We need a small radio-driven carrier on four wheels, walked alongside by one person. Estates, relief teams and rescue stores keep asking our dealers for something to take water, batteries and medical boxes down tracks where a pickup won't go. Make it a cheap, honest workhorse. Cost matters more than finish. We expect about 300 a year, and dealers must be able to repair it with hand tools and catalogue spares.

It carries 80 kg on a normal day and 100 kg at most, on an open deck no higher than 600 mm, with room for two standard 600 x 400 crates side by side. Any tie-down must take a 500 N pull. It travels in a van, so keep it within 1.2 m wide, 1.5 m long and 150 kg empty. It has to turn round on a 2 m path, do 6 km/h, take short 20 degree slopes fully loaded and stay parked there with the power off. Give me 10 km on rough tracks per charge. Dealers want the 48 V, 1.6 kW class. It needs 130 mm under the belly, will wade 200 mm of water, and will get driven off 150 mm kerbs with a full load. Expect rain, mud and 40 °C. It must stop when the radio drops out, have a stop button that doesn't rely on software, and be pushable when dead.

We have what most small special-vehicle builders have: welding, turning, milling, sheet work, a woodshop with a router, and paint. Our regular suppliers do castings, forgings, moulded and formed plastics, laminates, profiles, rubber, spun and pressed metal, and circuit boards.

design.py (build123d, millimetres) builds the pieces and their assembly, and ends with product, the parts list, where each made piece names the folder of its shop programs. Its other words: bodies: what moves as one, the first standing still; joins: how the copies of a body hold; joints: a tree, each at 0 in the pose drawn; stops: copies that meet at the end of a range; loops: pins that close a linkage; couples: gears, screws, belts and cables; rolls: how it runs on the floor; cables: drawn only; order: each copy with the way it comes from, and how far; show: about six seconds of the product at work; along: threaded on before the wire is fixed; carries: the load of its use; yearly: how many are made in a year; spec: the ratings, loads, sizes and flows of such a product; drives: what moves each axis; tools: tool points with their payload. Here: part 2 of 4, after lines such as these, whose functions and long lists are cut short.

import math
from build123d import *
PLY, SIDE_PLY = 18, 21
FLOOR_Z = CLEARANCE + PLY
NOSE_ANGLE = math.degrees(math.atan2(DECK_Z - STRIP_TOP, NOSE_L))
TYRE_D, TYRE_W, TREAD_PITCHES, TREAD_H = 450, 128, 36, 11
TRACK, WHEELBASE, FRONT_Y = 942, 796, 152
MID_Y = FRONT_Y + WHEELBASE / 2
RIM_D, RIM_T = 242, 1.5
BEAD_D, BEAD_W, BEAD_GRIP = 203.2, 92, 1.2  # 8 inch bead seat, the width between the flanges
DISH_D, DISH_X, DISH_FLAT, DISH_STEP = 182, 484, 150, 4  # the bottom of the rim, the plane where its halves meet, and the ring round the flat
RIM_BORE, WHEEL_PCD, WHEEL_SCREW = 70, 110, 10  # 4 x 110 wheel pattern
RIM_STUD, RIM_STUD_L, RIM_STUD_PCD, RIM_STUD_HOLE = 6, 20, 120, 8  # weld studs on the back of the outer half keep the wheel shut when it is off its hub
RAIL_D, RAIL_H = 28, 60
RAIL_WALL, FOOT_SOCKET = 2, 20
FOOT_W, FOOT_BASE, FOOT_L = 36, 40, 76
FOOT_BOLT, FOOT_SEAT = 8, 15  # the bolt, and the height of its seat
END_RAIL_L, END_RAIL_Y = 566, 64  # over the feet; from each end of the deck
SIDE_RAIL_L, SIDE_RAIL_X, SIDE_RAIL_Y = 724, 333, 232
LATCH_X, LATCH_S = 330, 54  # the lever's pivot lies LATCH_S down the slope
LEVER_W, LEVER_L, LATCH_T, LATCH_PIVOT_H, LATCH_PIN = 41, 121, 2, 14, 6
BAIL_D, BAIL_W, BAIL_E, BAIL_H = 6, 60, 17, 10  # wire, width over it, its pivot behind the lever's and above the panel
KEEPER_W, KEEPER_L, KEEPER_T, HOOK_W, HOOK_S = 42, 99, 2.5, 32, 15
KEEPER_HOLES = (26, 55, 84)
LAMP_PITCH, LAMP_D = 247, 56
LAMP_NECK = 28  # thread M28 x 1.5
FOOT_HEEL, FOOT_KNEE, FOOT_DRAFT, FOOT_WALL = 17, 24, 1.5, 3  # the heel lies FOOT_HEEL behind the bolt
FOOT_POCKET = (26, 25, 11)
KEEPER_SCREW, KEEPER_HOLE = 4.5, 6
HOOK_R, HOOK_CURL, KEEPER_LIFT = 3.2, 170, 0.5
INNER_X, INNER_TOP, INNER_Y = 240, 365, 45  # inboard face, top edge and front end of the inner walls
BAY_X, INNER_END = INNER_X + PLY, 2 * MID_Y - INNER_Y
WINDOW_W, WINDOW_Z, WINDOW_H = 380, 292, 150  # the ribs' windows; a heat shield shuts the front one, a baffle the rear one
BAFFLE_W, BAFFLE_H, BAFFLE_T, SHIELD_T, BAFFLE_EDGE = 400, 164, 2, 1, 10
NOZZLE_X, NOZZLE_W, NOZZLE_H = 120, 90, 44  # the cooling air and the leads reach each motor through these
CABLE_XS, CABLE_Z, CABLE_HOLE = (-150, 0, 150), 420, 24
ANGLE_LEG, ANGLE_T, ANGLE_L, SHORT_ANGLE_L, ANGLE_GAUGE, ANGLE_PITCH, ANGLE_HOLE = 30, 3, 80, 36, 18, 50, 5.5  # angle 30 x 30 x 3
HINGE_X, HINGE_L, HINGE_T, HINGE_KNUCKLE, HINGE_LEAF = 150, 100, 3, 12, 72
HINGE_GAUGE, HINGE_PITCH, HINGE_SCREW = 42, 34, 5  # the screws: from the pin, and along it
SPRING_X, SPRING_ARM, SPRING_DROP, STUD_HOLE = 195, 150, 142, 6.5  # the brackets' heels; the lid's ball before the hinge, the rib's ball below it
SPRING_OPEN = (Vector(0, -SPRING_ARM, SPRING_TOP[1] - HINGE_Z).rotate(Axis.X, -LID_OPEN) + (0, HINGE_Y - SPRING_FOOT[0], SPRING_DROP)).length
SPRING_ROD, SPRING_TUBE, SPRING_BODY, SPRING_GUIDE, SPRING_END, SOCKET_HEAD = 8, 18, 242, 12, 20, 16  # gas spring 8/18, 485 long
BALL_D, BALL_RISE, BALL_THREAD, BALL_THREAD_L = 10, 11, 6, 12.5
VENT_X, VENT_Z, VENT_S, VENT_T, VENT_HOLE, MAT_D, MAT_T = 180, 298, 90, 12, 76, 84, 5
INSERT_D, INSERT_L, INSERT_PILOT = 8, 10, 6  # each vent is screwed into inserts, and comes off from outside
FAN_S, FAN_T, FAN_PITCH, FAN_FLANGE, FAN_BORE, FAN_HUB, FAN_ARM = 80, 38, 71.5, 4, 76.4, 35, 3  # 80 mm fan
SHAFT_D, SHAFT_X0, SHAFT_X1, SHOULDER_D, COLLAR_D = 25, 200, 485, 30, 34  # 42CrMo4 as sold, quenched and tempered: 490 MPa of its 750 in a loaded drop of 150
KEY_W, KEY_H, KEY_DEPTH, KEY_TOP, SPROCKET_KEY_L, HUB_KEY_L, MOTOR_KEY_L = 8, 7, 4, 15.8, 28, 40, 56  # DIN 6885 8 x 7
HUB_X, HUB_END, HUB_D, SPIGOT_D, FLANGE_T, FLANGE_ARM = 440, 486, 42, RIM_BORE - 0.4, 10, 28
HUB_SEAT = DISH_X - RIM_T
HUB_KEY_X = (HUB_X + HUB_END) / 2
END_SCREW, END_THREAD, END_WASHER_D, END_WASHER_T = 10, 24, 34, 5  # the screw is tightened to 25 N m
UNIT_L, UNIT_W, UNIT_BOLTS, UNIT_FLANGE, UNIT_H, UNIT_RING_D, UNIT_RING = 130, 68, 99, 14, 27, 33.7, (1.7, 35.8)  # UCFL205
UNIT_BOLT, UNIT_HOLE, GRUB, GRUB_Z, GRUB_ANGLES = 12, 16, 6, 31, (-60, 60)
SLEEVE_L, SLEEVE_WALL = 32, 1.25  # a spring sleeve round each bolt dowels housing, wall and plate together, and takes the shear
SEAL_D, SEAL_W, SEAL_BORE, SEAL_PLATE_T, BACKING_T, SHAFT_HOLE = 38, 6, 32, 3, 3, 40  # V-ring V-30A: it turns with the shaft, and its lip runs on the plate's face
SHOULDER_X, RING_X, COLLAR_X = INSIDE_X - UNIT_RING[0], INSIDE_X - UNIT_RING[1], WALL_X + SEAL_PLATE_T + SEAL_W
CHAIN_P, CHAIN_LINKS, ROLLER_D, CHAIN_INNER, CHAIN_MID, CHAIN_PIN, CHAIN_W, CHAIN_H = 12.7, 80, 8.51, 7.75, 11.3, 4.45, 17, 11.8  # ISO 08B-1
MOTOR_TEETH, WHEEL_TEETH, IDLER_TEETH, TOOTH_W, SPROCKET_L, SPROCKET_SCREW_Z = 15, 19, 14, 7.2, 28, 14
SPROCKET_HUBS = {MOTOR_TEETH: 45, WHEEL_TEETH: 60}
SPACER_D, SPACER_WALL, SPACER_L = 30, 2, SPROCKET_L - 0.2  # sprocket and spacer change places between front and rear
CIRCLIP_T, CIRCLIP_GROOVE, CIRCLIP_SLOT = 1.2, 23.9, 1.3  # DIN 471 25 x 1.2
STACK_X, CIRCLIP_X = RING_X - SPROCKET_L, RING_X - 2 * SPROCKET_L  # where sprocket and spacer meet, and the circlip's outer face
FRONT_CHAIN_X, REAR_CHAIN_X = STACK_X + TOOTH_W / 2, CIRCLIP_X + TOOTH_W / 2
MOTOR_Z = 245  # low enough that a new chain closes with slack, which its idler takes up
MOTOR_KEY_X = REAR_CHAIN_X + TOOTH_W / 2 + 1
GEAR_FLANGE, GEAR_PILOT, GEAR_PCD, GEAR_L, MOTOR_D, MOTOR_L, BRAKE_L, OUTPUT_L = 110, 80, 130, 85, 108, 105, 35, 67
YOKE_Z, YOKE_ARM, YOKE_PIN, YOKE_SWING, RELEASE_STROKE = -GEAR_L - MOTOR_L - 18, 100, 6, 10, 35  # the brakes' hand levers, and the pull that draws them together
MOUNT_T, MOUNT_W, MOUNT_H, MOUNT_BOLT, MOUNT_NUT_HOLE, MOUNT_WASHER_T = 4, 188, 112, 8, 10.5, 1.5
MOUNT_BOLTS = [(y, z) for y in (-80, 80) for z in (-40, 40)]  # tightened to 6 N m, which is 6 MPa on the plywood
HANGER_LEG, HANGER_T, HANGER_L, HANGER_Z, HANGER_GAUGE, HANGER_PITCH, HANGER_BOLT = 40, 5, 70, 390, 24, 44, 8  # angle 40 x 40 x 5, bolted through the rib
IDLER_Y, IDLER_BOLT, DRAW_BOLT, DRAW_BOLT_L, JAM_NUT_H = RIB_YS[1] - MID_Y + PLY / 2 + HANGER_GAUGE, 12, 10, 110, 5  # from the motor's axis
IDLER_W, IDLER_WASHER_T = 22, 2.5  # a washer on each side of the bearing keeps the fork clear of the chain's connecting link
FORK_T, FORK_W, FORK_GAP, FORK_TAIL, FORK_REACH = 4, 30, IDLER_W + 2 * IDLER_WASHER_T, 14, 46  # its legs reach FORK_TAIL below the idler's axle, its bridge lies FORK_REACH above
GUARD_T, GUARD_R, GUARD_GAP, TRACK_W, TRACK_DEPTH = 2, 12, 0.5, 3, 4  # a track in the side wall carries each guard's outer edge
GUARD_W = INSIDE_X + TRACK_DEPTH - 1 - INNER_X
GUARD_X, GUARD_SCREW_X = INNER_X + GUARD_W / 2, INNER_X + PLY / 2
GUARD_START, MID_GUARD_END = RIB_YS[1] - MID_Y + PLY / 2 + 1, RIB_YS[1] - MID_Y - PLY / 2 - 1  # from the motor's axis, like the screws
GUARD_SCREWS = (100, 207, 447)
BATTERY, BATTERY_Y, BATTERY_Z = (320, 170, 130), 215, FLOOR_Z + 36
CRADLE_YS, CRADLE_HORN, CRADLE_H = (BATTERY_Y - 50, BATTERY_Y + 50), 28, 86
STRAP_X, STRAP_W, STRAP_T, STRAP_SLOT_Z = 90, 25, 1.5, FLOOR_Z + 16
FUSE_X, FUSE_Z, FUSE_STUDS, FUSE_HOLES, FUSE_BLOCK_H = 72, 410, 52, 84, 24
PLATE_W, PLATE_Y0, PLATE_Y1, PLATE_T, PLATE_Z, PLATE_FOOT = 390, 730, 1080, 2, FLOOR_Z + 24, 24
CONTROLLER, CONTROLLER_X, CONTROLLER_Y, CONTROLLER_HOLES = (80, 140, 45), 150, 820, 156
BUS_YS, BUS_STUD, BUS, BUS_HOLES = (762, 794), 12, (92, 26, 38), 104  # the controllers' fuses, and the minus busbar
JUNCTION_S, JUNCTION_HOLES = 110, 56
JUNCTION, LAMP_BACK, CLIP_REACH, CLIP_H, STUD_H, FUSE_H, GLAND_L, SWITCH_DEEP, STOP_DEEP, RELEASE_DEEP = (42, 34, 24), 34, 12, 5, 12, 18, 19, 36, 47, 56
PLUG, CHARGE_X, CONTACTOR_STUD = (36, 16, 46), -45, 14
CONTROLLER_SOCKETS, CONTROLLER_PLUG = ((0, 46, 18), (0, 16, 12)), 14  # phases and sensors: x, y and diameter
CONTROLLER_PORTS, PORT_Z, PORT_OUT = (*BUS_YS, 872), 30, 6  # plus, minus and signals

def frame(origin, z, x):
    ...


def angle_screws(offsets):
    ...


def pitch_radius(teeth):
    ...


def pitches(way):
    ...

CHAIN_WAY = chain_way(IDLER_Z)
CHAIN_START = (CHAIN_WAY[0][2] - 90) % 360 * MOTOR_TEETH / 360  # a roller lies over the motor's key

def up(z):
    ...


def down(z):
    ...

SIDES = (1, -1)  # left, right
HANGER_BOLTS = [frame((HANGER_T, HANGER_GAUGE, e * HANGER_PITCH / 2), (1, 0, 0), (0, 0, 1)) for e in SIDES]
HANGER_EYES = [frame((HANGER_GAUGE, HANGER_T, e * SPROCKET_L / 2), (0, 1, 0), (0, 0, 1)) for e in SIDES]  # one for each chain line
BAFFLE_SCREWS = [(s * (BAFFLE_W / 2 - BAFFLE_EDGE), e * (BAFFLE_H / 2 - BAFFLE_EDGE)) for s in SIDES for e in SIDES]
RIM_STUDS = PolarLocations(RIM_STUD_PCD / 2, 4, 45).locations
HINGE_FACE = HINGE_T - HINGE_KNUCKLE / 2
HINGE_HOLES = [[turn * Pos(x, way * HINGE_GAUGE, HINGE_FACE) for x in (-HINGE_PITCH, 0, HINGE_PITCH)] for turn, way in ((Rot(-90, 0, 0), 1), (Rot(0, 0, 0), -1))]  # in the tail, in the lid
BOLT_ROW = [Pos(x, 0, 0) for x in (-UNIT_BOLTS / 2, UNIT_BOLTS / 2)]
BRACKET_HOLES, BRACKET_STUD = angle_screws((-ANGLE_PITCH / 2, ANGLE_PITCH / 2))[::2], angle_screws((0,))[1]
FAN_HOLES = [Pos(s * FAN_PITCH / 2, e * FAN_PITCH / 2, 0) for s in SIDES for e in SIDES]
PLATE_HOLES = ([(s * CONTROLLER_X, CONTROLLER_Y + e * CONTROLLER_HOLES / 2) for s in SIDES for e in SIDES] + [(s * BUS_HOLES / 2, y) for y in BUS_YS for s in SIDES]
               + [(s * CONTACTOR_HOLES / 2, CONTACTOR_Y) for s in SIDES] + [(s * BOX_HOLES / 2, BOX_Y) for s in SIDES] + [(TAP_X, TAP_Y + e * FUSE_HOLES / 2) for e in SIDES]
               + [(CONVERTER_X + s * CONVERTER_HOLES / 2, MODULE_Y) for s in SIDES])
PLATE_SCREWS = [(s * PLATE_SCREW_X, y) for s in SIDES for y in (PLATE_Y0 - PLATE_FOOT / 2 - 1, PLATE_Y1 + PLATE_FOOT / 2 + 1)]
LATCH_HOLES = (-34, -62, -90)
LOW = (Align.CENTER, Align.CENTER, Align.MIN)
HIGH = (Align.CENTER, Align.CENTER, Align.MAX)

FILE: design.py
# ================================================================ angles and sheet in the hull
def angle(length, *holes, leg=ANGLE_LEG, t=ANGLE_T):
    """holes: their places, and their diameter."""
    with BuildPart() as bar:
        with BuildSketch():
            Polygon((0, 0), (leg, 0), (leg, t), (t, t), (t, leg), (0, leg), align=None)
        extrude(amount=length / 2, both=True)
        for places, d in holes:
            with Locations(places):
                Hole(d / 2, t + 1)
    return bar.part


ANGLE_HOLES = {"Angle": [(angle_screws((-ANGLE_PITCH / 2, ANGLE_PITCH / 2)), ANGLE_HOLE)], "Short angle": [(angle_screws((0,)), ANGLE_HOLE)],
               "Spring bracket": [(BRACKET_HOLES, ANGLE_HOLE), ([BRACKET_STUD], STUD_HOLE)], "Idler hanger": [(HANGER_BOLTS, HANGER_BOLT + 1), (HANGER_EYES, DRAW_BOLT + 1)]}


def make_angle():
    return angle(ANGLE_L, *ANGLE_HOLES["Angle"])


def make_short_angle():
    return angle(SHORT_ANGLE_L, *ANGLE_HOLES["Short angle"])


def make_spring_bracket():
    return angle(ANGLE_L, *ANGLE_HOLES["Spring bracket"])


def make_idler_hanger():
    return angle(HANGER_L, *ANGLE_HOLES["Idler hanger"], leg=HANGER_LEG, t=HANGER_T)


def folded(run, t, width):
    """A bent strip that starts along x on z = 0. run: straight lengths, and (angle, inner radius) for the bends between them; a positive angle folds up."""
    with BuildPart() as strip:
        with BuildSketch(Plane.XZ):
            with BuildLine():
                ends = []
                for level in (0, t):
                    at, way = Vector(0, level), Vector(1, 0)
                    for step in run:
                        if isinstance(step, tuple):
                            edge = JernArc(at, way, step[1] + (t - level if step[0] > 0 else level), step[0])
                            way = way.rotate(Axis.Z, step[0])
                        else:
                            edge = Line(at, at + way * step)
                        at = edge @ 1
                    ends.append(at)
                Line((0, 0), (0, t))
                Line(*ends)
            make_face()
        extrude(amount=width / 2, both=True)
    return strip.part


GUARD_RUN = [MID_Y - INNER_Y + GUARD_GAP - GUARD_START - GUARD_R, (-90, GUARD_R), INNER_TOP - FLOOR_Z - 2 - GUARD_R]


def guard_cuts():
    """The idler's notch, the oiling slot, and screw holes along both edges, so that one guard serves at all four corners."""
    with BuildSketch() as cuts:
        RectangleRounded(2 * HANGER_LEG + 8, HANGER_L + 12, 3)
        with Locations([(y - GUARD_START, e * (GUARD_X - GUARD_SCREW_X)) for y in GUARD_SCREWS[1:] for e in SIDES]):
            Circle(2)
        with Locations((GUARD_RUN[0] / 2, 0)):
            SlotOverall(52, 8, rotation=90)
    return cuts.sketch


def make_chain_guard():
    """Runs from a rib over the wheel's sprocket and down to the floor."""
    with BuildPart() as guard:
        add(folded(GUARD_RUN, GUARD_T, GUARD_W))
        extrude(guard_cuts(), amount=GUARD_T, dir=(0, 0, 1), mode=Mode.SUBTRACT)
    return guard.part


def make_motor_guard():
    """Lies between the ribs, over the motor's sprockets."""
    with BuildPart() as guard:
        with BuildSketch():
            RectangleRounded(GUARD_W, 2 * MID_GUARD_END, 3)
            with Locations([(GUARD_SCREW_X - GUARD_X, e * GUARD_SCREWS[0]) for e in SIDES]):
                Circle(2, mode=Mode.SUBTRACT)
        extrude(amount=GUARD_T)
    return guard.part


def window_cover(t, *nozzles):
    with BuildPart() as cover:
        with BuildSketch():
            RectangleRounded(BAFFLE_W, BAFFLE_H, 5)
            with Locations(BAFFLE_SCREWS):
                Circle(2, mode=Mode.SUBTRACT)
            for x in nozzles:
                with Locations((x, MOTOR_Z - WINDOW_Z)):
                    RectangleRounded(NOZZLE_W, NOZZLE_H, 12, mode=Mode.SUBTRACT)
        extrude(amount=t)
    return cover.part


def make_air_baffle():
    return window_cover(BAFFLE_T, -NOZZLE_X, NOZZLE_X)


def make_heat_shield():
    """Keeps the motors' heat from the battery."""
    return window_cover(SHIELD_T)


# ================================================================ wheels
def make_tyre():
    """Airless 5.00-8, a rubber skin on light closed-cell foam, with hollow chevron blocks and shoulder lugs; axis z."""
    r, half, bead, crown = TYRE_D / 2, TYRE_W / 2, BEAD_W / 2, TYRE_D / 2 - TREAD_H
    block_l, block_w, block_at, sweep_back, lug_w = 29, 16, 20, 24, 20
    with BuildPart(mode=Mode.PRIVATE) as blocks:
        for side in SIDES:
            top = Plane(frame((r - 1.5, 0, side * block_at), (1, 0, 0), (0, 0, 1)) * Rot(0, 5 * side, 0))
            with BuildSketch(top.offset(-TREAD_H - 3)):
                Rectangle(block_l + 4, block_w + 4, rotation=side * sweep_back)
            extrude(amount=TREAD_H + 3, taper=8)
            with BuildSketch(top):
                Rectangle(block_l - 11, block_w - 10, rotation=side * sweep_back)
            extrude(amount=-3, mode=Mode.SUBTRACT)
        Cylinder(r, TYRE_W, mode=Mode.INTERSECT)
    with BuildPart(mode=Mode.PRIVATE) as lugs:
        with BuildSketch(Plane.XZ):
            Polygon((r - 24, 40), (r - 5, 43), (r - 10, 57), (r - 22, half - 1), (r - 38, half), (r - 40, half - 8), align=None)
        extrude(amount=lug_w / 2, both=True)
        with BuildSketch(Plane.XZ):
            Polygon((r - 4, 54), (r - 13, 54), (r - 23, half - 4), (r - 42, half - 3), (r - 42, half + 2), (r - 4, half + 2), align=None)
        extrude(amount=lug_w / 5, both=True, mode=Mode.SUBTRACT)
        with Locations((r - 5, 0, 49)):
            Box(10, lug_w - 10, 4, mode=Mode.SUBTRACT)
        mirror(about=Plane.XY)
    with BuildPart() as tyre:
        with BuildSketch(Plane.XZ):
            with BuildLine():
                Polyline(((BEAD_D - BEAD_GRIP) / 2, 0), ((BEAD_D - BEAD_GRIP) / 2, bead - 6), (BEAD_D / 2 + 6, bead), (RIM_D / 2 + 1, bead), (RIM_D / 2 + 1, bead + 7))
                ThreePointArc((RIM_D / 2 + 1, bead + 7), (r - 66, half - 0.5), (r - 41, half - 1.5))
                ThreePointArc((r - 41, half - 1.5), (r - 27, half - 7), (crown - 6, 46))
                ThreePointArc((crown - 6, 46), (crown - 1.5, 23), (crown, 0))
                mirror(about=Plane.XZ)
            make_face()
            with Locations((crown - 0.4, 0), *[(at, s * z) for at, z in ((132, 56.6), (179, 62.4)) for s in SIDES]):  # the mould's seam, and two ribs on each sidewall
                Circle(1.5)
        revolve(axis=Axis.Z)
        add([s.rotate(Axis.Z, (k + shift) * 360 / TREAD_PITCHES) for k in range(TREAD_PITCHES) for shift, row in ((0, blocks), (-0.25, lugs)) for s in row.part.solids()], clean=False)
    return tyre.part


OUTER_RIM_DEPTH = TRACK / 2 + BEAD_W / 2 - DISH_X  # from the joint to the tyre's bead
INNER_RIM_DEPTH = BEAD_W - OUTER_RIM_DEPTH
RIM_SEAT, RIM_LIP, RIM_RIDGE_D, RIM_RIDGE, RIM_RADII = 14, 9, 220, 2, (3, 4.5, 4, 12, 6, 3, 4.5, 3)


def rim_lines(depth):
    """Corners and radii of the face that shows and of the back of a rim half, from the axis to the lip."""
    seat, lip, ring, flange = BEAD_D / 2 - RIM_T, RIM_D / 2 - RIM_T, RIM_T + DISH_STEP, depth + RIM_T
    face = [Vector(p) for p in ((0, RIM_T), (DISH_FLAT / 2, RIM_T), (DISH_FLAT / 2 + DISH_STEP, ring), (DISH_D / 2, ring), (seat, depth - RIM_SEAT), (seat, flange),
                                (RIM_RIDGE_D / 2, flange), (RIM_RIDGE_D / 2 + 1.5 * RIM_RIDGE, flange + RIM_RIDGE), (lip, flange + RIM_RIDGE), (lip, depth + RIM_LIP))]
    normals = [(b - a).normalized().rotate(Axis.Z, -90) for a, b in zip(face, face[1:])]
    pairs = list(zip(normals[:1] + normals, normals + normals[-1:]))
    back = [p + (m + n) * (RIM_T / (1 + m.dot(n))) for p, (m, n) in zip(face, pairs)]
    return (face, RIM_RADII), (back, [r + math.copysign(RIM_T, m.cross(n).Z) for r, (m, n) in zip(RIM_RADII, pairs[1:])])


def rim_half(depth):
    (face, face_radii), (back, back_radii) = rim_lines(depth)
    with BuildPart() as rim:
        with BuildSketch(Plane.XZ):
            with BuildLine():
                FilletPolyline(face, radius=face_radii)
                FilletPolyline(back, radius=back_radii)
                Line(face[0], back[0])
                Line(face[-1], back[-1])
            make_face()
        revolve(axis=Axis.Z)
        Hole(RIM_BORE / 2)
        with PolarLocations(WHEEL_PCD / 2, 4):
            Hole(WHEEL_SCREW / 2 + 0.5)
    return rim.part


def make_outer_rim():
    return rim_half(OUTER_RIM_DEPTH)


def make_inner_rim():
    with BuildPart() as rim:
        add(rim_half(INNER_RIM_DEPTH))
        with Locations(RIM_STUDS):
            Hole(RIM_STUD_HOLE / 2)
    return rim.part


def make_rim_stud():
    r = RIM_STUD / 2
    return turned((0, 0), (3.75, 0), (3.75, 1), (r - 0.33, 1), (r - 0.33, 2), (r, 2), (r, RIM_STUD_L - 0.6), (r - 0.6, RIM_STUD_L), (0, RIM_STUD_L))


def make_rim_nut():
    with BuildPart() as flanged:
        add(nut(RIM_STUD, 10, 6))
        add(turned((RIM_STUD / 2, 0), (7.1, 0), (7.1, 1.1), (RIM_STUD / 2, 2.9)))
    return flanged.part


def turned(*outline):
    """A round body from its half section, as (radius, z)."""
    with BuildPart() as body:
        with BuildSketch(Plane.XZ):
            Polygon(*outline, align=None)
        revolve(axis=Axis.Z)
    return body.part


HUB_L, HUB_NECK = HUB_END - HUB_X, HUB_SEAT - HUB_X


def make_hub_boss():
    bore = SHAFT_D / 2
    with BuildPart() as boss:
        add(turned((bore + 1, 0), (HUB_D / 2 - 1, 0), (HUB_D / 2, 1), (HUB_D / 2, HUB_NECK), (SPIGOT_D / 2, HUB_NECK), (SPIGOT_D / 2, HUB_L - 1.5), (SPIGOT_D / 2 - 1.5, HUB_L), (bore + 0.5, HUB_L), (bore, HUB_L - 0.5), (bore, 1)))
        Box(KEY_TOP, KEY_W, HUB_L, align=(Align.MIN, Align.CENTER, Align.MIN), mode=Mode.SUBTRACT)
    return boss.part


def make_hub_flange():
    with BuildPart() as flange:
        with BuildSketch() as outline:
            for turn in (0, 90):
                SlotCenterToCenter(WHEEL_PCD, FLANGE_ARM, rotation=turn)
            fillet(outline.vertices().sort_by_distance((0, 0, 0))[:4], 36)
        extrude(amount=FLANGE_T)
        Hole(HUB_D / 2 + 0.15)
        with PolarLocations(WHEEL_PCD / 2, 4):
            Hole(WHEEL_SCREW / 2)
    return flange.part


def make_end_washer():
    with BuildPart() as washer:
        add(turned((5.25, 0), (END_WASHER_D / 2, 0), (END_WASHER_D / 2, END_WASHER_T - 1), (END_WASHER_D / 2 - 1, END_WASHER_T), (5.25, END_WASHER_T)))
    return washer.part


SHAFT_L, SHOULDER_Z, COLLAR_Z, SEAT_Z, RING_Z, CIRCLIP_Z = (x - SHAFT_X0 for x in (SHAFT_X1, SHOULDER_X, COLLAR_X, HUB_X, RING_X, CIRCLIP_X))
SHAFT_R = SHAFT_D / 2 - 0.01  # 25 g7, to slide into bearings, sprocket and hub
# The first keyway serves both chain lines, and runs out at the inner end, so that the shaft draws out of its sprocket and key in service.
KEYWAYS = ((RING_Z / 2, RING_Z + KEY_W), (HUB_KEY_X - SHAFT_X0, HUB_KEY_L))  # middle and length
END_HOLE = END_THREAD + 5


def make_shaft():
    """Stub shaft: journal, shoulder with the V-ring's seat, collar, and the hub's seat."""
    r, shoulder, collar = SHAFT_R, SHOULDER_D / 2, COLLAR_D / 2
    with BuildPart() as shaft:
        add(turned((0, 0), (r - 1.5, 0), (r, 4), (r, SHOULDER_Z), (shoulder - 0.5, SHOULDER_Z), (shoulder, SHOULDER_Z + 0.5), (shoulder, COLLAR_Z), (collar - 0.5, COLLAR_Z), (collar, COLLAR_Z + 0.5),
                   (collar, SEAT_Z - 0.5), (collar - 0.5, SEAT_Z), (r, SEAT_Z), (r, SHAFT_L - 1), (r - 1, SHAFT_L), (0, SHAFT_L)))
        with Locations(down(CIRCLIP_Z)):
            add(washer(CIRCLIP_GROOVE, SHOULDER_D, CIRCLIP_SLOT), mode=Mode.SUBTRACT)
        with BuildSketch(frame((SHAFT_D / 2 - KEY_DEPTH, 0, 0), (1, 0, 0), (0, 0, 1))):
            for middle, length in KEYWAYS:
                with Locations((middle, 0)):
                    SlotOverall(length, KEY_W)
        extrude(amount=KEY_H, mode=Mode.SUBTRACT)
        with Locations(up(SHAFT_L)):
            Hole(END_SCREW / 2, END_THREAD)
            Hole(4.25, END_HOLE)
    return shaft.part


def make_sprocket_spacer():
    return washer(SPACER_D - 2 * SPACER_WALL, SPACER_D, SPACER_L)


def make_circlip():
    r, back, lug, gap = CIRCLIP_GROOVE / 2, 3, 4.4, 4.2
    with BuildPart() as ring:
        with BuildSketch():
            with Locations((0, 0.2 * back)):
                Circle(r + 0.8 * back)
            Rectangle(gap + 2 * lug, r + lug, align=(Align.CENTER, Align.MAX))
            Circle(r + lug, mode=Mode.INTERSECT)
            Circle(r, mode=Mode.SUBTRACT)
            Rectangle(gap, r + 2 * lug, align=(Align.CENTER, Align.MAX), mode=Mode.SUBTRACT)
            with Locations([(s * (gap + lug) / 2, -r - 1.7) for s in SIDES]):
                Circle(1, mode=Mode.SUBTRACT)
        extrude(amount=CIRCLIP_T)
    return ring.part


def oval():
    """The outline of a UCFL205 flange."""
    ear, r = (UNIT_L - UNIT_BOLTS) / 2, UNIT_W / 2
    a = math.acos((r - ear) / (UNIT_BOLTS / 2))
    x0, y0, x1, y1 = r * math.cos(a), r * math.sin(a), UNIT_BOLTS / 2 + ear * math.cos(a), ear * math.sin(a)
    with BuildSketch() as outline:
        with BuildLine():
            for s in SIDES:
                ThreePointArc((-s * x0, s * y0), (0, s * r), (s * x0, s * y0))
                Line((s * x0, s * y0), (s * x1, s * y1))
                ThreePointArc((s * x1, s * y1), (s * UNIT_L / 2, 0), (s * x1, -s * y1))
                Line((s * x1, -s * y1), (s * x0, -s * y0))
        make_face()
    return outline.sketch


def oval_plate(t, hole):
    with BuildPart() as plate:
        extrude(oval(), amount=t, dir=(0, 0, 1))
        Hole(hole / 2)
        with Locations(BOLT_ROW):
            Hole(UNIT_HOLE / 2 + 0.05)
    return plate.part


def make_backing_plate():
    return oval_plate(BACKING_T, SHAFT_HOLE)


def make_seal_plate():
    return oval_plate(SEAL_PLATE_T, SEAL_BORE)


def make_shaft_seal():
    """V-ring, stretched onto the shaft and backed by its collar; the lip is drawn as far as it presses."""
    r, out = SHOULDER_D / 2 - 0.2, SEAL_D / 2
    return turned((r, SEAL_W), (r, 2), (out - 0.8, -0.6), (out, 0), (r + 1.6, 2.4), (out, 3), (out, SEAL_W))


def make_bearing_sleeve():
    r, bore = UNIT_HOLE / 2, UNIT_HOLE / 2 - SLEEVE_WALL
    with BuildPart() as sleeve:
        add(turned((bore, -SLEEVE_L), (r - 0.6, -SLEEVE_L), (r, 2 - SLEEVE_L), (r, -1), (r - 0.3, 0), (bore, 0)))
        Box(UNIT_HOLE, 1.5, SLEEVE_L, align=(Align.MIN, Align.CENTER, Align.MAX), mode=Mode.SUBTRACT)
    return sleeve.part


def make_bearing_housing():
    """Cast housing with the insert's outer ring and seals."""
    with BuildPart() as housing:
        extrude(oval(), amount=UNIT_FLANGE, dir=(0, 0, 1))
        with Locations(up(UNIT_FLANGE)):
            Cone(UNIT_W / 2 - 2, UNIT_W / 2 - 3, UNIT_H - UNIT_FLANGE, align=LOW)
        with Locations(frame((0, 0, UNIT_H - 6), (1, 1, 0), (0, 0, 1))):  # grease nipple
            Cylinder(3, UNIT_W / 2 + 6, align=LOW)
        Hole(UNIT_RING_D / 2 + 0.05)
        Cylinder(29, 7.5, align=LOW, mode=Mode.SUBTRACT)
        with Locations(up(UNIT_H)):
            Cylinder(24, 3, align=HIGH, mode=Mode.SUBTRACT)
        with Locations(BOLT_ROW):
            Hole(UNIT_HOLE / 2)
    return housing.part


def make_bearing_ring():
    with BuildPart() as ring:
        with Locations(up(UNIT_RING[0])):
            Cylinder(UNIT_RING_D / 2, UNIT_RING[1] - UNIT_RING[0], align=LOW)
        Hole(SHAFT_D / 2)
        chamfer(ring.edges().filter_by(GeomType.CIRCLE), 0.6)
        with Locations([Rot(0, 0, a) * frame((UNIT_RING_D / 2, 0, GRUB_Z), (1, 0, 0), (0, 0, 1)) for a in GRUB_ANGLES]):
            Hole(GRUB / 2, 8)
    return ring.part


# ================================================================ gearmotors and chains
def key(length, outline=SlotOverall):
    """DIN 6885, lying in its shaft: the shaft's axis is z, the key is on +x."""
    with BuildPart() as bar:
        with BuildSketch(frame((SHAFT_D / 2 - KEY_DEPTH, 0, 0), (1, 0, 0), (0, 0, 1))):
            outline(length, KEY_W)
        extrude(amount=KEY_H)
    return bar.part

def toothed(teeth, *hub):
    """A wheel for 08B-1: teeth about z = 0, a tooth gap on +x. hub: the rest of its half section, from the upper face to the lower."""
    p = pitch_radius(teeth)
    out, seat, flank, t = p + 2.6, 0.505 * ROLLER_D, 0.12 * ROLLER_D * (teeth + 2), math.radians(70 - 45 / teeth)
    end, centre = Vector(p - seat * math.cos(t), seat * math.sin(t)), Vector(p - (seat + flank) * math.cos(t), (seat + flank) * math.sin(t))
    mid, tip = (centre + (end - centre).rotate(Axis.Z, math.degrees(run / flank)) for run in (3, 6))
    with BuildSketch(mode=Mode.PRIVATE) as gap:
        with BuildLine():
            ThreePointArc(end, (p - seat, 0), (end.X, -end.Y))
            for s in SIDES:
                ThreePointArc(*[(v.X, s * v.Y) for v in (end, mid, tip)])
            Line(tip, (tip.X, -tip.Y))
        make_face()
    with BuildPart() as wheel:
        half, root = TOOTH_W / 2, out - CHAIN_P / 2
        add(turned((root, -half), (out, 1.6 - half), (out, half - 1.6), (root, half), *hub))
        with BuildSketch(Plane.XY.offset(-half)):
            with PolarLocations(0, teeth):
                add(gap.sketch)
        extrude(amount=TOOTH_W, mode=Mode.SUBTRACT)
    return wheel.part


def sprocket(teeth):
    """Its hub stands toward +z, its keyway on +x."""
    hub, half = SPROCKET_HUBS[teeth] / 2, TOOTH_W / 2
    with BuildPart() as wheel:
        add(toothed(teeth, (hub, half), (hub, SPROCKET_L - half), (SHAFT_D / 2, SPROCKET_L - half), (SHAFT_D / 2, -half)))
        Box(KEY_TOP, KEY_W, 3 * SPROCKET_L, align=(Align.MIN, Align.CENTER, Align.CENTER), mode=Mode.SUBTRACT)
        with Locations(frame((hub, 0, SPROCKET_SCREW_Z), (1, 0, 0), (0, 0, 1))):
            Hole(GRUB / 2, hub - SHAFT_D / 2)
    return wheel.part


def both_ways(*upper):
    """A half section's corners above z = 0, and back through their mirror images."""
    return [*upper, *[(r, -z) for r, z in upper[::-1]]]


def make_idler():
    """Sprocket with its bearing's outer ring, balls and seals."""
    return toothed(IDLER_TEETH, *both_ways((17, TOOTH_W / 2), (17, 6), (9.05, 6), (9.05, 3.05), (11.05, 3.05)))


def make_idler_ring():
    return turned(*both_ways((11, 3), (9, 3), (9, IDLER_W / 2), (IDLER_BOLT / 2 + 0.05, IDLER_W / 2)))


FORK_LEG = FORK_TAIL + FORK_REACH - FORK_T
FORK_RUN = [FORK_LEG, (90, FORK_T), FORK_GAP - 2 * FORK_T, (90, FORK_T), FORK_LEG]
FORK_HOLES = ((frame((FORK_TAIL, 0, FORK_GAP + 2 * FORK_T), (0, 0, 1), (1, 0, 0)), IDLER_BOLT + 0.5, FORK_GAP + 2 * FORK_T),
              (frame((FORK_TAIL + FORK_REACH + FORK_T, 0, FORK_T + FORK_GAP / 2), (1, 0, 0), (0, 0, 1)), DRAW_BOLT + 0.5, FORK_T))  # place, diameter and depth


def make_idler_fork():
    """Straddles idler and chain; x points up."""
    with BuildPart() as fork:
        add(folded(FORK_RUN, FORK_T, FORK_W))
        for place, d, depth in FORK_HOLES:
            with Locations(place):
                Hole(d / 2, depth + 1)
    return fork.part


def chain_pin(s):
    """Where the pin lies that is s pitches along the chain, from where it meets the motor's sprocket."""
    s %= pitches(CHAIN_WAY)
    for centre, teeth, meets, wrap, run in CHAIN_WAY:
        if s <= wrap + run:
            return centre + Vector(pitch_radius(teeth), -max(s - wrap, 0) * CHAIN_P).rotate(Axis.Z, meets - min(s, wrap) * 360 / teeth)
        s -= wrap + run


def make_chain():
    """One closed loop: the motor's sprocket is at the origin, the wheel's toward +x, and y points up."""
    pins = [chain_pin(CHAIN_START + k) for k in range(CHAIN_LINKS)]
    places = [Location((p + q) / 2, (0, 0, math.degrees(math.atan2(q.Y - p.Y, q.X - p.X)))) for p, q in zip(pins, pins[1:] + pins[:1])]
    links = []
    for inside, outside, pin, pin_l in ((CHAIN_INNER, CHAIN_MID, ROLLER_D, CHAIN_INNER), (CHAIN_MID + 0.2, CHAIN_MID + 3.2, CHAIN_PIN, CHAIN_W)):
        with BuildPart() as link:
            with BuildSketch(Plane.XY.offset(inside / 2)):
                SlotCenterToCenter(CHAIN_P, CHAIN_H)
            extrude(amount=(outside - inside) / 2)
            mirror(about=Plane.XY)
            with GridLocations(CHAIN_P, 0, 2, 1):
                Cylinder(pin / 2, pin_l)
        links.append(link.part)
    with BuildPart() as chain:
        add([links[k % 2].moved(place) for k, place in enumerate(places)], clean=False)
    return chain.part


# The gearmotor's parts share one origin: the flange's face, with the output toward +z and the sockets toward +x.
CARRIER_D, CARRIER_Z, ROTOR_SHAFT, ROTOR_D = 76, (-60, -30), 14, 54
MOTOR_END = -GEAR_L - MOTOR_L
MOTOR_SOCKETS = ((-GEAR_L - 28, 18), (-GEAR_L - 56, 12), (-GEAR_L - 80, 12))  # phases, Hall sensors with the thermistor, brake: place and diameter
SOCKET_REACH = MOTOR_D / 2 + 38


def make_gearbox():
    with BuildPart() as box:
        with BuildSketch():
            RectangleRounded(GEAR_FLANGE, GEAR_FLANGE, 9)
        extrude(amount=-14)
        add(turned((0, MOUNT_T), (GEAR_PILOT / 2 - 1, MOUNT_T), (GEAR_PILOT / 2, MOUNT_T - 1), (GEAR_PILOT / 2, -14), (46, -14), (46, -30), (50, -32), (50, 10 - GEAR_L), (MOTOR_D / 2, 10 - GEAR_L), (MOTOR_D / 2, -GEAR_L), (0, -GEAR_L)))
        add(turned((0, MOUNT_T), (15.05, MOUNT_T), (15.05, CARRIER_Z[1] + 0.1), (42, CARRIER_Z[1] + 0.1), (42, CARRIER_Z[0] - 0.1), (ROTOR_SHAFT / 2 + 0.05, CARRIER_Z[0] - 0.1), (ROTOR_SHAFT / 2 + 0.05, -GEAR_L), (0, -GEAR_L)), mode=Mode.SUBTRACT)
        with PolarLocations(GEAR_PCD / 2, 4, 45):
            Hole(4)
    return box.part


def make_gearbox_output():
    """Planet carrier and output shaft, with a shoulder for the sprockets."""
    shoulder = REAR_CHAIN_X + TOOTH_W / 2 - SPROCKET_L - BAY_X
    with BuildPart() as shaft:
        add(turned((0, CARRIER_Z[0]), (CARRIER_D / 2, CARRIER_Z[0]), (CARRIER_D / 2, CARRIER_Z[1]), (15, CARRIER_Z[1]), (15, shoulder), (SHAFT_R, shoulder), (SHAFT_R, OUTPUT_L - 1), (SHAFT_R - 1, OUTPUT_L), (0, OUTPUT_L)))
        with Locations(up(CARRIER_Z[0])):
            Cylinder(ROTOR_SHAFT / 2 + 0.5, 20, align=LOW, mode=Mode.SUBTRACT)
        with Locations(up(MOTOR_KEY_X - BAY_X)):
            add(key(MOTOR_KEY_L), mode=Mode.SUBTRACT)
    return shaft.part


def make_motor_stator():
    """Finned case with windings, end shields, Hall sensors, thermistor and the socket box."""
    with BuildPart() as case:
        with BuildSketch(Plane.XY.offset(MOTOR_END)):
            Circle(MOTOR_D / 2 - 6)
            with PolarLocations(MOTOR_D / 2 - 4, 24):
                Rectangle(8, 3)
        extrude(amount=MOTOR_L)
        with Locations(up(-GEAR_L - 4), up(MOTOR_END + 4)):
            Cylinder(MOTOR_D / 2 + 0.5, 8)
        with Locations((MOTOR_D / 2 + 3, 0, -GEAR_L - MOTOR_L / 2)):
            Box(26, 40, MOTOR_L - 22)
        for z, d in MOTOR_SOCKETS:  # keyed plugs, mated
            with Locations(frame((SOCKET_REACH, 0, z), (1, 0, 0), (0, 0, 1))):
                Cylinder(d / 2, 24, align=HIGH)
        with Locations(up(-GEAR_L - MOTOR_L / 2)):
            Cylinder(ROTOR_D / 2 + 0.5, MOTOR_L - 29.8, mode=Mode.SUBTRACT)
            Hole(ROTOR_SHAFT / 2 + 0.05)
    return case.part


def make_motor_rotor():
    """Magnets on their shaft, with the sun pinion at one end and the brake's hub at the other."""
    with BuildPart() as rotor:
        with Locations(up(-GEAR_L - MOTOR_L / 2)):
            Cylinder(ROTOR_D / 2, MOTOR_L - 30)
        with Locations(up(MOTOR_END - 20)):
            Cylinder(ROTOR_SHAFT / 2, CARRIER_Z[0] + 19 - MOTOR_END + 20, align=LOW)
        with Locations(up(MOTOR_END - 8)):
            Cylinder(32, 6)
    return rotor.part


def make_motor_brake():
    """Spring-applied; 12 V or its hand lever releases it."""
    with BuildPart() as brake:
        add(turned((0, MOTOR_END - BRAKE_L), (41, MOTOR_END - BRAKE_L), (45, MOTOR_END - BRAKE_L + 4), (45, MOTOR_END), (33, MOTOR_END), (33, MOTOR_END - 11.2), (8, MOTOR_END - 11.2), (8, MOTOR_END - 22), (0, MOTOR_END - 22)))
        with Locations([frame((0, 0, YOKE_Z), (s, 0, 0), (0, 0, 1)) for s in SIDES]):  # the lever's pivots
            add(turned((0, 40), (5, 40), (5, 47.9), (YOKE_PIN / 2, 47.9), (YOKE_PIN / 2, 51.1), (5, 51.1), (5, 53), (0, 53)))
    return brake.part


def make_brake_lever():
    """A yoke over the brake, pivoted on y, with its arm on +x. Tilted toward -z, it draws the armature off the disc."""
    with BuildPart() as lever:
        with BuildSketch():
            SlotCenterToCenter(20, 102)
            SlotCenterToCenter(20, 96, mode=Mode.SUBTRACT)
            with Locations((-7, 0)):
                Rectangle(YOKE_ARM, 2 * YOKE_ARM, align=(Align.MAX, Align.CENTER), mode=Mode.SUBTRACT)
        extrude(amount=7, both=True)
        with Locations((YOKE_ARM + 8, 0, 0)):
            Box(YOKE_ARM - 52, 14, 4, align=(Align.MAX, Align.CENTER, Align.CENTER))
        with Locations((YOKE_ARM, 0, 0)):
            Hole(1.25)
        with Locations(Rot(90, 0, 0)):
            Hole(YOKE_PIN / 2 + 0.05)
    return lever.part


def make_motor_mount():
    """x points up."""
    with BuildPart() as mount:
        with BuildSketch():
            RectangleRounded(MOUNT_H, MOUNT_W, 4)
            Circle(GEAR_PILOT / 2 + 0.2, mode=Mode.SUBTRACT)
            with PolarLocations(GEAR_PCD / 2, 4, 45):
                Circle(4.5, mode=Mode.SUBTRACT)
            with Locations([(z, y) for y, z in MOUNT_BOLTS]):
                Circle(MOUNT_NUT_HOLE / 2, mode=Mode.SUBTRACT)
        extrude(amount=MOUNT_T)
    return mount.part


# ================================================================ rails, latches, hinges, gas springs
FOOT_MOUTH, FOOT_TOE, FOOT_TOP = FOOT_L - FOOT_HEEL, FOOT_BASE - FOOT_HEEL, RAIL_H + FOOT_W / 2
FOOT_STOP = FOOT_MOUTH - FOOT_SOCKET
FOOT_BROW = FOOT_STOP - 8  # where the slope meets the top
RAIL_LENGTHS = {"End rail": END_RAIL_L - 2 * (FOOT_L - FOOT_SOCKET) - 1, "Side rail": SIDE_RAIL_L - 2 * (FOOT_L - FOOT_SOCKET) - 1}


def foot_section(a, b, width, radii):
    """A section of the foot from a to b, both (x, z), drafted from the parting y = 0; radii: at a and at b."""
    length, lean = math.dist(a, b), width / 2 * math.tan(math.radians(FOOT_DRAFT))
    way = Vector(b[0] - a[0], 0, b[1] - a[1])
    with BuildSketch(Plane(origin=(a[0], 0, a[1]), x_dir=way, z_dir=way.cross(Vector(0, 1, 0)))) as section:
        Polygon((0, 0), (lean, -width / 2), (length - lean, -width / 2), (length, 0), (length - lean, width / 2), (lean, width / 2), align=None)
        for x, radius in zip((lean, length - lean), radii):
            fillet([v for v in section.vertices() if abs(v.X - x) < 1e-6], radius)
    return section.sketch


def foot_body():
    """The outside of a rail foot: its bolt on z, its socket toward +x."""
    under = RAIL_H - FOOT_W / 2
    with BuildPart() as foot:
        loft([foot_section((-FOOT_HEEL, 0), (FOOT_TOE, 0), FOOT_W, (14, 7)), foot_section((-FOOT_HEEL, FOOT_KNEE), (FOOT_TOE, FOOT_KNEE + 2), FOOT_W, (14, 7)),
              foot_section((FOOT_BROW, FOOT_TOP), (FOOT_STOP, under), FOOT_W, (12, 12)),
              *[foot_section((x, FOOT_TOP), (x, under), FOOT_W, (16.5, 16.5)) for x in (FOOT_STOP + 4, FOOT_MOUTH)]], ruled=True)
    return foot.part


def foot_cores(over=0.0):
    """What the three slides form: the bolt's pocket from above, the tube's socket, and the hollows from below. over: how far each runs on past the foot."""
    draft, r, wide, floor = math.tan(math.radians(0.7)), RAIL_D / 2 + 0.1, FOOT_W - 2 * FOOT_WALL, FOOT_SEAT - FOOT_WALL - 0.5
    with BuildPart(mode=Mode.PRIVATE) as pocket:
        with BuildSketch(Plane.XY.offset(FOOT_SEAT)):
            RectangleRounded(*FOOT_POCKET)
        extrude(amount=FOOT_TOP + over, taper=-0.7)
    with BuildPart(mode=Mode.PRIVATE) as socket:
        with Locations(frame((FOOT_STOP, 0, RAIL_H), (1, 0, 0), (0, 0, 1))):
            add(turned((0, 0), (r, 0), (r + 0.2, FOOT_SOCKET - 0.8), (r + 1, FOOT_SOCKET), (r + 1.5, FOOT_SOCKET + over + 1), (0, FOOT_SOCKET + over + 1)))
    with BuildPart(mode=Mode.PRIVATE) as roof:  # the room under the upper skin
        with BuildSketch(Plane.YZ.offset(FOOT_BROW)) as arch:
            with Locations((0, FOOT_TOP - 5)):
                RectangleRounded(wide + 1, 3 * FOOT_TOP, 12, align=(Align.CENTER, Align.MAX))
        extrude(arch.sketch, amount=FOOT_SOCKET, dir=(1, 0, 0))
        extrude(arch.sketch, amount=FOOT_TOP, dir=(-FOOT_HEEL - FOOT_BROW, 0, FOOT_KNEE - FOOT_TOP))
    with BuildPart(mode=Mode.PRIVATE) as below:
        with BuildSketch(Plane.XY.offset(-over)):
            for back, front, across, corner_r in ((-FOOT_HEEL + FOOT_WALL, FOOT_TOE - FOOT_WALL, wide, 11), (0, FOOT_TOE - FOOT_WALL + 0.5, wide, 3), (FOOT_TOE + 0.2, FOOT_STOP - 2, wide - 1, 2)):  # in the base, and in the arm
                with Locations(((back + front) / 2, 0)):
                    RectangleRounded(front - back + 2 * over * draft, across + 2 * over * draft, corner_r + over * draft)
        extrude(amount=FOOT_TOP + over, taper=0.7)
        add(roof.part, mode=Mode.INTERSECT)
        with BuildSketch(Plane.XY.offset(floor)):  # the pocket's floor and wall
            RectangleRounded(FOOT_POCKET[0] + 5, FOOT_POCKET[1] + 5, FOOT_POCKET[2] + 2.5)
            with Locations((9, 0)):
                Rectangle(FOOT_BASE, FOOT_BASE, align=(Align.MAX, Align.CENTER))
        extrude(amount=FOOT_TOP, taper=-0.7, mode=Mode.SUBTRACT)
        with Locations(up(-over)):  # the bolt's sleeve
            Cone(8 - over * draft, 8 + floor * draft, floor + over, align=LOW, mode=Mode.SUBTRACT)
            Cone(4.5 + (FOOT_SEAT + over) * draft, 4.5, FOOT_SEAT + over, align=LOW)
    return pocket.part, socket.part, below.part


def make_rail_foot():
    with BuildPart() as foot:
        add(foot_body())
        for core in foot_cores():
            add(core, mode=Mode.SUBTRACT)
    return foot.part


def rail(name):
    with BuildPart() as tube:
        with BuildSketch(Plane.YZ):
            Circle(RAIL_D / 2)
            Circle(RAIL_D / 2 - RAIL_WALL, mode=Mode.SUBTRACT)
        extrude(amount=RAIL_LENGTHS[name] / 2, both=True)
    return tube.part


def make_end_rail():
    return rail("End rail")


def make_side_rail():
    return rail("Side rail")


KEEPER_BEND = KEEPER_T * math.tan(math.radians(NOSE_ANGLE / 2))  # from the bend's corner to its ends
KEEPER_OVER = KEEPER_LIFT / math.sin(math.radians(NOSE_ANGLE))  # the corner overhangs the deck's edge
KEEPER_RUN = [KEEPER_L + KEEPER_OVER - KEEPER_BEND, (-NOSE_ANGLE, KEEPER_T), HOOK_S - KEEPER_BEND - KEEPER_OVER * math.cos(math.radians(NOSE_ANGLE)), (HOOK_CURL, HOOK_R)]
KEEPER_WAIST = KEEPER_L - 4  # where it narrows to pass through the bail
HOOK_H = KEEPER_LIFT + KEEPER_T + HOOK_R


def make_keeper():
    """x runs forward from its rear end, over the deck's edge and down to the hook."""
    with BuildPart() as keeper:
        add(folded(KEEPER_RUN, KEEPER_T, HOOK_W))
        with BuildSketch():
            with Locations((KEEPER_WAIST / 2, 0)):
                RectangleRounded(KEEPER_WAIST, KEEPER_W, 2)
        extrude(amount=KEEPER_T)
        with Locations([(KEEPER_L - y, 0, KEEPER_T) for y in KEEPER_HOLES]):
            CounterSinkHole(KEEPER_HOLE / 2, KEEPER_SCREW, KEEPER_T, 90)
    return keeper.part


# The latch's parts share one origin: on the panel under the lever's pivot, with +x toward the keeper.
BAIL_REACH = LATCH_S - HOOK_S - (HOOK_R - BAIL_D / 2)
ACROSS = Rot(90, 0, 0)


def make_latch_base():
    wide = LEVER_W - 2 * LATCH_T - 1
    with BuildPart() as base:
        with Locations((4, 0, 0)):
            Box(LEVER_L - 14, wide - 6, LATCH_T, align=(Align.MAX, Align.CENTER, Align.MIN))
        with Locations((4, 0, 0)):  # its end is turned up and rolled round the pin
            Box(LATCH_T, wide - 6, LATCH_PIVOT_H, align=(Align.MAX, Align.CENTER, Align.MIN))
        with Locations(up(LATCH_PIVOT_H) * ACROSS):
            Cylinder(6.5, wide)
            Cylinder(LATCH_PIN / 2, LEVER_W + 1)
        with Locations([(x, 0) for x in LATCH_HOLES]):
            Hole(ANGLE_HOLE / 2)
    return base.part


def make_latch_lever():
    top, tail = LATCH_PIVOT_H + 8, LATCH_PIVOT_H + 4
    with BuildPart() as lever:
        with BuildSketch(Plane.XZ):
            Polygon((0, top), (-LEVER_L, tail), (-LEVER_L, tail - 8), (20 - LEVER_L, tail - 9), (26 - LEVER_L, 0), (-40, 0), (-30, 4), (0, LATCH_PIVOT_H - 8), align=None)
            with Locations((0, LATCH_PIVOT_H)):
                Circle(8)
        extrude(amount=LEVER_W / 2, both=True)
        chamfer(lever.faces().filter_by(GeomType.PLANE).sort_by(SortBy.AREA)[-1].edges().sort_by(SortBy.LENGTH)[-2:], 1)
        with BuildSketch(Plane.XZ):
            Polygon((-8.5, top + 1), (-8.5, top - LATCH_T), (-LEVER_L - 1, tail - LATCH_T), (-LEVER_L - 1, -1), (10, -1), (10, top + 1), align=None)
        extrude(amount=LEVER_W / 2 - LATCH_T, both=True, mode=Mode.SUBTRACT)
        with Locations(up(LATCH_PIVOT_H) * ACROSS):
            Hole(LATCH_PIN / 2 + 0.05)
        with Locations(Pos(-BAIL_E, 0, BAIL_H) * ACROSS):
            Hole(BAIL_D / 2 + 0.05)
    return lever.part


def make_latch_bail():
    y, tip = (BAIL_W - BAIL_D) / 2, LEVER_W / 2 - LATCH_T - 1
    with BuildPart() as bail:
        with BuildLine():
            path = FilletPolyline((-BAIL_E, -tip, BAIL_H), (-BAIL_E, -y, BAIL_H), (BAIL_REACH, -y, HOOK_H), (BAIL_REACH, y, HOOK_H), (-BAIL_E, y, BAIL_H), (-BAIL_E, tip, BAIL_H), radius=(5.5, 10, 10, 5.5))
        with BuildSketch(frame((-BAIL_E, -tip, BAIL_H), (0, -1, 0), (1, 0, 0))):
            Circle(BAIL_D / 2)
        sweep(path=path)
    return bail.part


def hinge_half(turn, way, knuckles, holes):
    """One leaf about the pin on x. turn: from the deck to the face that it lies on; way: along which y it runs there."""
    each, pin = HINGE_L / 5, HINGE_KNUCKLE / 2 - HINGE_T
    with BuildPart() as leaf:
        with Locations(Rot(turn, 0, 0)):
            with Locations((0, way * (HINGE_LEAF + HINGE_KNUCKLE / 2 + 0.5) / 2, HINGE_FACE)):
                Box(HINGE_L, HINGE_LEAF - HINGE_KNUCKLE / 2 - 0.5, HINGE_T, align=HIGH)
            with Locations([(k * each, way * HINGE_KNUCKLE / 2, HINGE_FACE) for k in knuckles]):
                Box(each - 0.2, HINGE_KNUCKLE - 1, HINGE_T, align=HIGH)
        with Locations([Pos(k * each, 0, 0) * Rot(0, 90, 0) for k in knuckles]):
            Cylinder(HINGE_KNUCKLE / 2, each - 0.2)
        with Locations(Rot(0, 90, 0)):  # the pin is fast in the tail's leaf
            Cylinder(pin, HINGE_L - 0.2) if turn else Cylinder(pin + 0.05, HINGE_L, mode=Mode.SUBTRACT)
        with Locations(holes):
            CounterSinkHole(ANGLE_HOLE / 2, HINGE_SCREW, HINGE_T, 90)
    return leaf.part


def make_hinge_leaf():
    return hinge_half(-90, 1, (-2, 0, 2), HINGE_HOLES[0])


def make_hinge_flap():
    return hinge_half(0, -1, (-1, 1), HINGE_HOLES[1])


# Each end of a gas spring has its origin on the bracket, under the ball, with +x toward the other end.
ALONG_SPRING = frame((0, 0, BALL_RISE), (1, 0, 0), (0, 0, 1))
PISTON_R, GUIDE_X = SPRING_TUBE / 2 - 2, SPRING_END + SPRING_BODY - SPRING_GUIDE


def spring_end(*outline):
    """A ball socket on a round body, which is given as (radius, distance from the ball)."""
    with BuildPart() as end:
        with Locations(up(BALL_RISE - 0.3 * BALL_D)):
            Cylinder(SOCKET_HEAD / 2, BALL_D, align=LOW)
        fillet(end.edges().sort_by(Axis.Z)[-1], 1.5)
        with Locations(ALONG_SPRING):
            add(turned((0, 0.4 * SOCKET_HEAD), (BALL_D / 2, 0.4 * SOCKET_HEAD), (BALL_D / 2, SPRING_END), *outline))
            Sphere(BALL_D / 2 + 0.1, mode=Mode.SUBTRACT)
    return end.part


def make_gas_spring_tube():
    r, mouth, bore = SPRING_TUBE / 2, SPRING_END + SPRING_BODY, SPRING_ROD / 2 + 0.05
    return spring_end((r - 2, SPRING_END), (r, SPRING_END + 2), (r, mouth - 1), (r - 1, mouth), (bore, mouth), (bore, GUIDE_X), (PISTON_R + 0.05, GUIDE_X), (PISTON_R + 0.05, SPRING_END + 6), (0, SPRING_END + 6))


def make_gas_spring_rod():
    r, piston = SPRING_ROD / 2, SPRING_OPEN - GUIDE_X
    return spring_end((r, SPRING_END), (r, piston), (PISTON_R, piston), (PISTON_R, piston + 6), (0, piston + 6))


def make_ball_stud():
    with BuildPart() as ball:
        with BuildSketch():
            RegularPolygon(4, 6, major_radius=False)
        extrude(amount=0.35 * BALL_RISE)
        Cylinder(0.27 * BALL_D, BALL_RISE, align=LOW)
        Cylinder(BALL_THREAD / 2, BALL_THREAD_L, align=HIGH)
        with Locations(up(BALL_RISE)):
            Sphere(BALL_D / 2)
    return ball.part


# ================================================================ electrics
def make_lamp():
    """Bright bezel with its threaded neck; the light shines along +z."""
    r = LAMP_D / 2
    with BuildPart() as lamp:
        with BuildSketch(Plane.XZ):
            with BuildLine():
                Polyline((r - 3, 10), (r - 7, 10), (r - 7, 8), (r - 5, 8), (r - 5, 4), (0, 4), (0, -LAMP_BACK), (LAMP_NECK / 2 - 1, -LAMP_BACK), (LAMP_NECK / 2, 1 - LAMP_BACK), (LAMP_NECK / 2, 0), (r, 0), (r, 3), (r - 1, 3.5), (r - 1, 8))
                RadiusArc((r - 1, 8), (r - 3, 10), -2)
            make_face()
        revolve(axis=Axis.Z)
    return lamp.part


def make_lamp_lens():
    r = LAMP_D / 2 - 7
    with BuildPart() as lens:
        with BuildSketch(Plane.XZ):
            with BuildLine():
                Polyline((0, 16), (0, 4), (r + 2, 4), (r + 2, 8), (r, 8), (r, 10.5), (r - 4, 12))
                RadiusArc((r - 4, 12), (0, 16), -38)
            make_face()
        revolve(axis=Axis.Z)
    return lens.part


def unit(size, holes, foot=4, hole=4.5, r=4):
    """A bought case on a flange with two screw holes on x."""
    with BuildPart() as case:
        with BuildSketch():
            RectangleRounded(size[0], size[1], r)
        extrude(amount=size[2])
        with BuildSketch():
            SlotCenterToCenter(holes, min(size[1] - 2, 16))
        extrude(amount=foot)
        with GridLocations(holes, 0, 2, 1):
            Hole(hole / 2)
    return case.part


def stud(d):
    """A terminal stud with its lug and nut."""
    with BuildPart() as terminal:
        Cylinder(d, 2, align=LOW)
        with BuildSketch(Plane.XY.offset(2)):
            RegularPolygon(0.8 * d, 6, major_radius=False)
        extrude(amount=d)
        Cylinder(d / 2, STUD_H, align=LOW)
    return terminal.part


def make_lamp_junction():
    return unit(JUNCTION, JUNCTION_HOLES, 3, ANGLE_HOLE)


def make_cable_clip():
    with BuildPart() as clip:
        with Locations((CLIP_REACH / 2 - 3, 0, 0)):
            Box(CLIP_REACH + 6, 12, 2, align=LOW)
        with Locations(Pos(CLIP_REACH, 0, CLIP_H) * ACROSS):
            Cylinder(CLIP_H, 12)
            Hole(CLIP_H - 1.5)
        Hole(ANGLE_HOLE / 2)
    return clip.part


def make_grommet():
    r, half = CABLE_HOLE / 2, PLY / 2
    return turned((r - 2, -half - 2), (r + 3, -half - 2), (r + 3, -half), (r, -half), (r, half), (r + 3, half), (r + 3, half + 2), (r - 2, half + 2))


def make_battery():
    with BuildPart() as pack:
        Box(*BATTERY, align=LOW)
        fillet(pack.edges().filter_by(Axis.Z), 6)
        chamfer(pack.edges().group_by(Axis.Z)[-1], 3)
        with Locations((0, 30, BATTERY[2])):  # keyed power socket, and the charging lead's plug
            Box(50, 24, 14, align=LOW)
            Box(PLUG[0] + 0.2, PLUG[1] + 0.2, 15, align=LOW, mode=Mode.SUBTRACT)
            with Locations((CHARGE_X, 0, 0)):
                Cylinder(8, 18, align=LOW)
    return pack.part


def make_battery_plug():
    with BuildPart() as plug:
        Box(*PLUG, align=LOW)
        chamfer(plug.edges().group_by(Axis.Z)[0], 1)
    return plug.part


def make_battery_strap():
    low, high = STRAP_SLOT_Z + 5, BATTERY_Z + BATTERY[2]
    inside = [(-BATTERY[1] / 2, high - 3), (3 - BATTERY[1] / 2, high), (BATTERY[1] / 2 - 3, high), (BATTERY[1] / 2, high - 3), (BATTERY[1] / 2, BATTERY_Z), (CRADLE_YS[1] + PLY / 2 - BATTERY_Y, low), (CRADLE_YS[0] - PLY / 2 - BATTERY_Y, low), (-BATTERY[1] / 2, BATTERY_Z)]
    with BuildPart() as strap:
        with BuildSketch(Plane.YZ):
            Polygon(*inside[::-1], align=None)
            offset(amount=STRAP_T)
            Polygon(*inside[::-1], align=None, mode=Mode.SUBTRACT)
        extrude(amount=STRAP_W / 2, both=True)
        with Locations((0, -30, high)):  # cam buckle
            Box(STRAP_W + 9, 40, 13, align=LOW)
    return strap.part


def make_main_fuse():
    with BuildPart() as holder:
        add(unit((FUSE_STUDS + 18, 30, FUSE_H), FUSE_HOLES, 3, ANGLE_HOLE))
        with Locations(up(FUSE_H)):
            Box(FUSE_STUDS - 20, 20, 8, align=LOW)
            with GridLocations(FUSE_STUDS, 0, 2, 1):
                add(stud(6))
    return holder.part


def fuse_block(foot, hole):
    """A blade fuse, its feed stud and a post for the minus core, all under a cover."""
    with BuildPart() as block:
        add(unit((FUSE_STUDS + 18, 26, FUSE_BLOCK_H), FUSE_HOLES, foot, hole))
        with Locations(up(FUSE_BLOCK_H)):
            Box(24, 12, 8, align=LOW)
    return block.part


def make_terminal_boot():
    """Grips the lug, and covers stud and nut."""
    return turned((5.85, 0), (8, 0), (8, STUD_H), (5, STUD_H + 3), (5, STUD_H + 8), (3.25, STUD_H + 8), (3.25, STUD_H + 0.5), (5.85, STUD_H - 1))


def make_vent():
    """Its louvres slope down and outward."""
    with BuildPart() as vent:
        with BuildSketch():
            RectangleRounded(VENT_S, VENT_S, 6)
        extrude(amount=VENT_T)
        Cylinder(MAT_D / 2, MAT_T, align=LOW, mode=Mode.SUBTRACT)
        with BuildSketch(Plane.XY.offset(MAT_T)):
            with GridLocations(0, 9, 1, 8):
                Rectangle(VENT_HOLE, 6)
            Circle(VENT_HOLE / 2 - 1, mode=Mode.INTERSECT)
        extrude(amount=VENT_T, dir=(0, -1, 1.2), mode=Mode.SUBTRACT)
        with Locations(FAN_HOLES):
            Hole(2.25)
    return vent.part


def make_vent_nut():
    """Flush insert for wood, M4."""
    with BuildPart() as insert:
        add(turned((2, -INSERT_L), (INSERT_PILOT / 2 - 0.1, -INSERT_L), (INSERT_D / 2, 1.5 - INSERT_L), (INSERT_D / 2, 0), (2, 0)))
        with BuildSketch():
            RegularPolygon(2.1, 6, major_radius=False)
        extrude(amount=-3, mode=Mode.SUBTRACT)
    return insert.part


def make_filter_mat():
    with BuildPart() as mat:
        Cylinder(MAT_D / 2, MAT_T, align=LOW)
    return mat.part


def make_fan_frame():
    """The air leaves toward -z, through the grille."""
    with BuildPart() as case:
        with BuildSketch(Plane.XY, Plane.XY.offset(FAN_T - FAN_FLANGE)):
            RectangleRounded(FAN_S, FAN_S, 3.5)
        extrude(amount=FAN_FLANGE)
        Cylinder(FAN_S / 2 - 0.2, FAN_T, align=LOW)
        Hole(FAN_BORE / 2)
        with BuildSketch():
            Circle(FAN_BORE / 2 - 9)
            Circle(FAN_BORE / 2 - 11, mode=Mode.SUBTRACT)
            Circle(FAN_HUB / 2)
            for turn in (0, 90):
                Rectangle(FAN_BORE + 1, 4, rotation=turn)
        extrude(amount=FAN_ARM)
        with Locations(FAN_HOLES):
            Hole(2.15)
    return case.part


def make_fan_rotor():
    low, high = FAN_ARM + 0.4, FAN_T - 0.5
    with BuildPart() as rotor:
        with Locations(up((low + high) / 2)):
            Cylinder(FAN_HUB / 2, high - low)
            with PolarLocations(FAN_HUB / 2 + 7, 7):
                Box(22, 24, 1.2, rotation=(40, 0, 0))
    return rotor.part


PLATE_RUN = [PLATE_FOOT - 2 * PLATE_T, (90, PLATE_T), PLATE_Z - FLOOR_Z - 4 * PLATE_T, (-90, PLATE_T), PLATE_Y1 - PLATE_Y0 - 2 * PLATE_T,
             (-90, PLATE_T), PLATE_Z - FLOOR_Z - 4 * PLATE_T, (90, PLATE_T), PLATE_FOOT - 2 * PLATE_T]
CLINCH_HOLE = 5.4


def make_power_plate():
    """Heat spreader and fire shield under the electrics; x runs to the tail."""
    with BuildPart() as plate:
        add(folded(PLATE_RUN, PLATE_T, PLATE_W))
        for spots, d in ((PLATE_HOLES, CLINCH_HOLE), (PLATE_SCREWS, ANGLE_HOLE)):
            with Locations([(y - PLATE_Y0 + PLATE_FOOT, -x) for x, y in spots]):
                Hole(d / 2)
    return plate.part


def make_controller():
    w, length, h = CONTROLLER
    with BuildPart() as case:
        with Locations(Rot(0, 0, 90)):
            add(unit((length, w, h), CONTROLLER_HOLES))
        with Locations((0, -28, h)), GridLocations(10, 0, 8, 1):  # fins
            Box(2.5, length / 2, 12, align=LOW)
        for x, y, d in CONTROLLER_SOCKETS:  # keyed plugs, mated
            with Locations((x, y, h)):
                Cylinder(d / 2, CONTROLLER_PLUG, align=LOW)
        for y in CONTROLLER_PORTS:  # supply and signal terminals, on both sides
            with Locations(Pos(0, y - CONTROLLER_Y, PORT_Z) * Rot(0, 90, 0)):
                Cylinder(6, w + 2 * PORT_OUT)
    return case.part


def covered_block():
    """Studs on an insulating base, under a clip-on cover that the leads pass through."""
    w, length, h = BUS
    with BuildPart() as block:
        add(unit((w - 3, length - 3, h / 2), BUS_HOLES))
        with BuildSketch(Plane.XY.offset(h / 2)):
            RectangleRounded(w, length, 4)
        extrude(amount=h / 2)
        chamfer(block.edges().group_by(Axis.Z)[-1], 2)
    return block.part
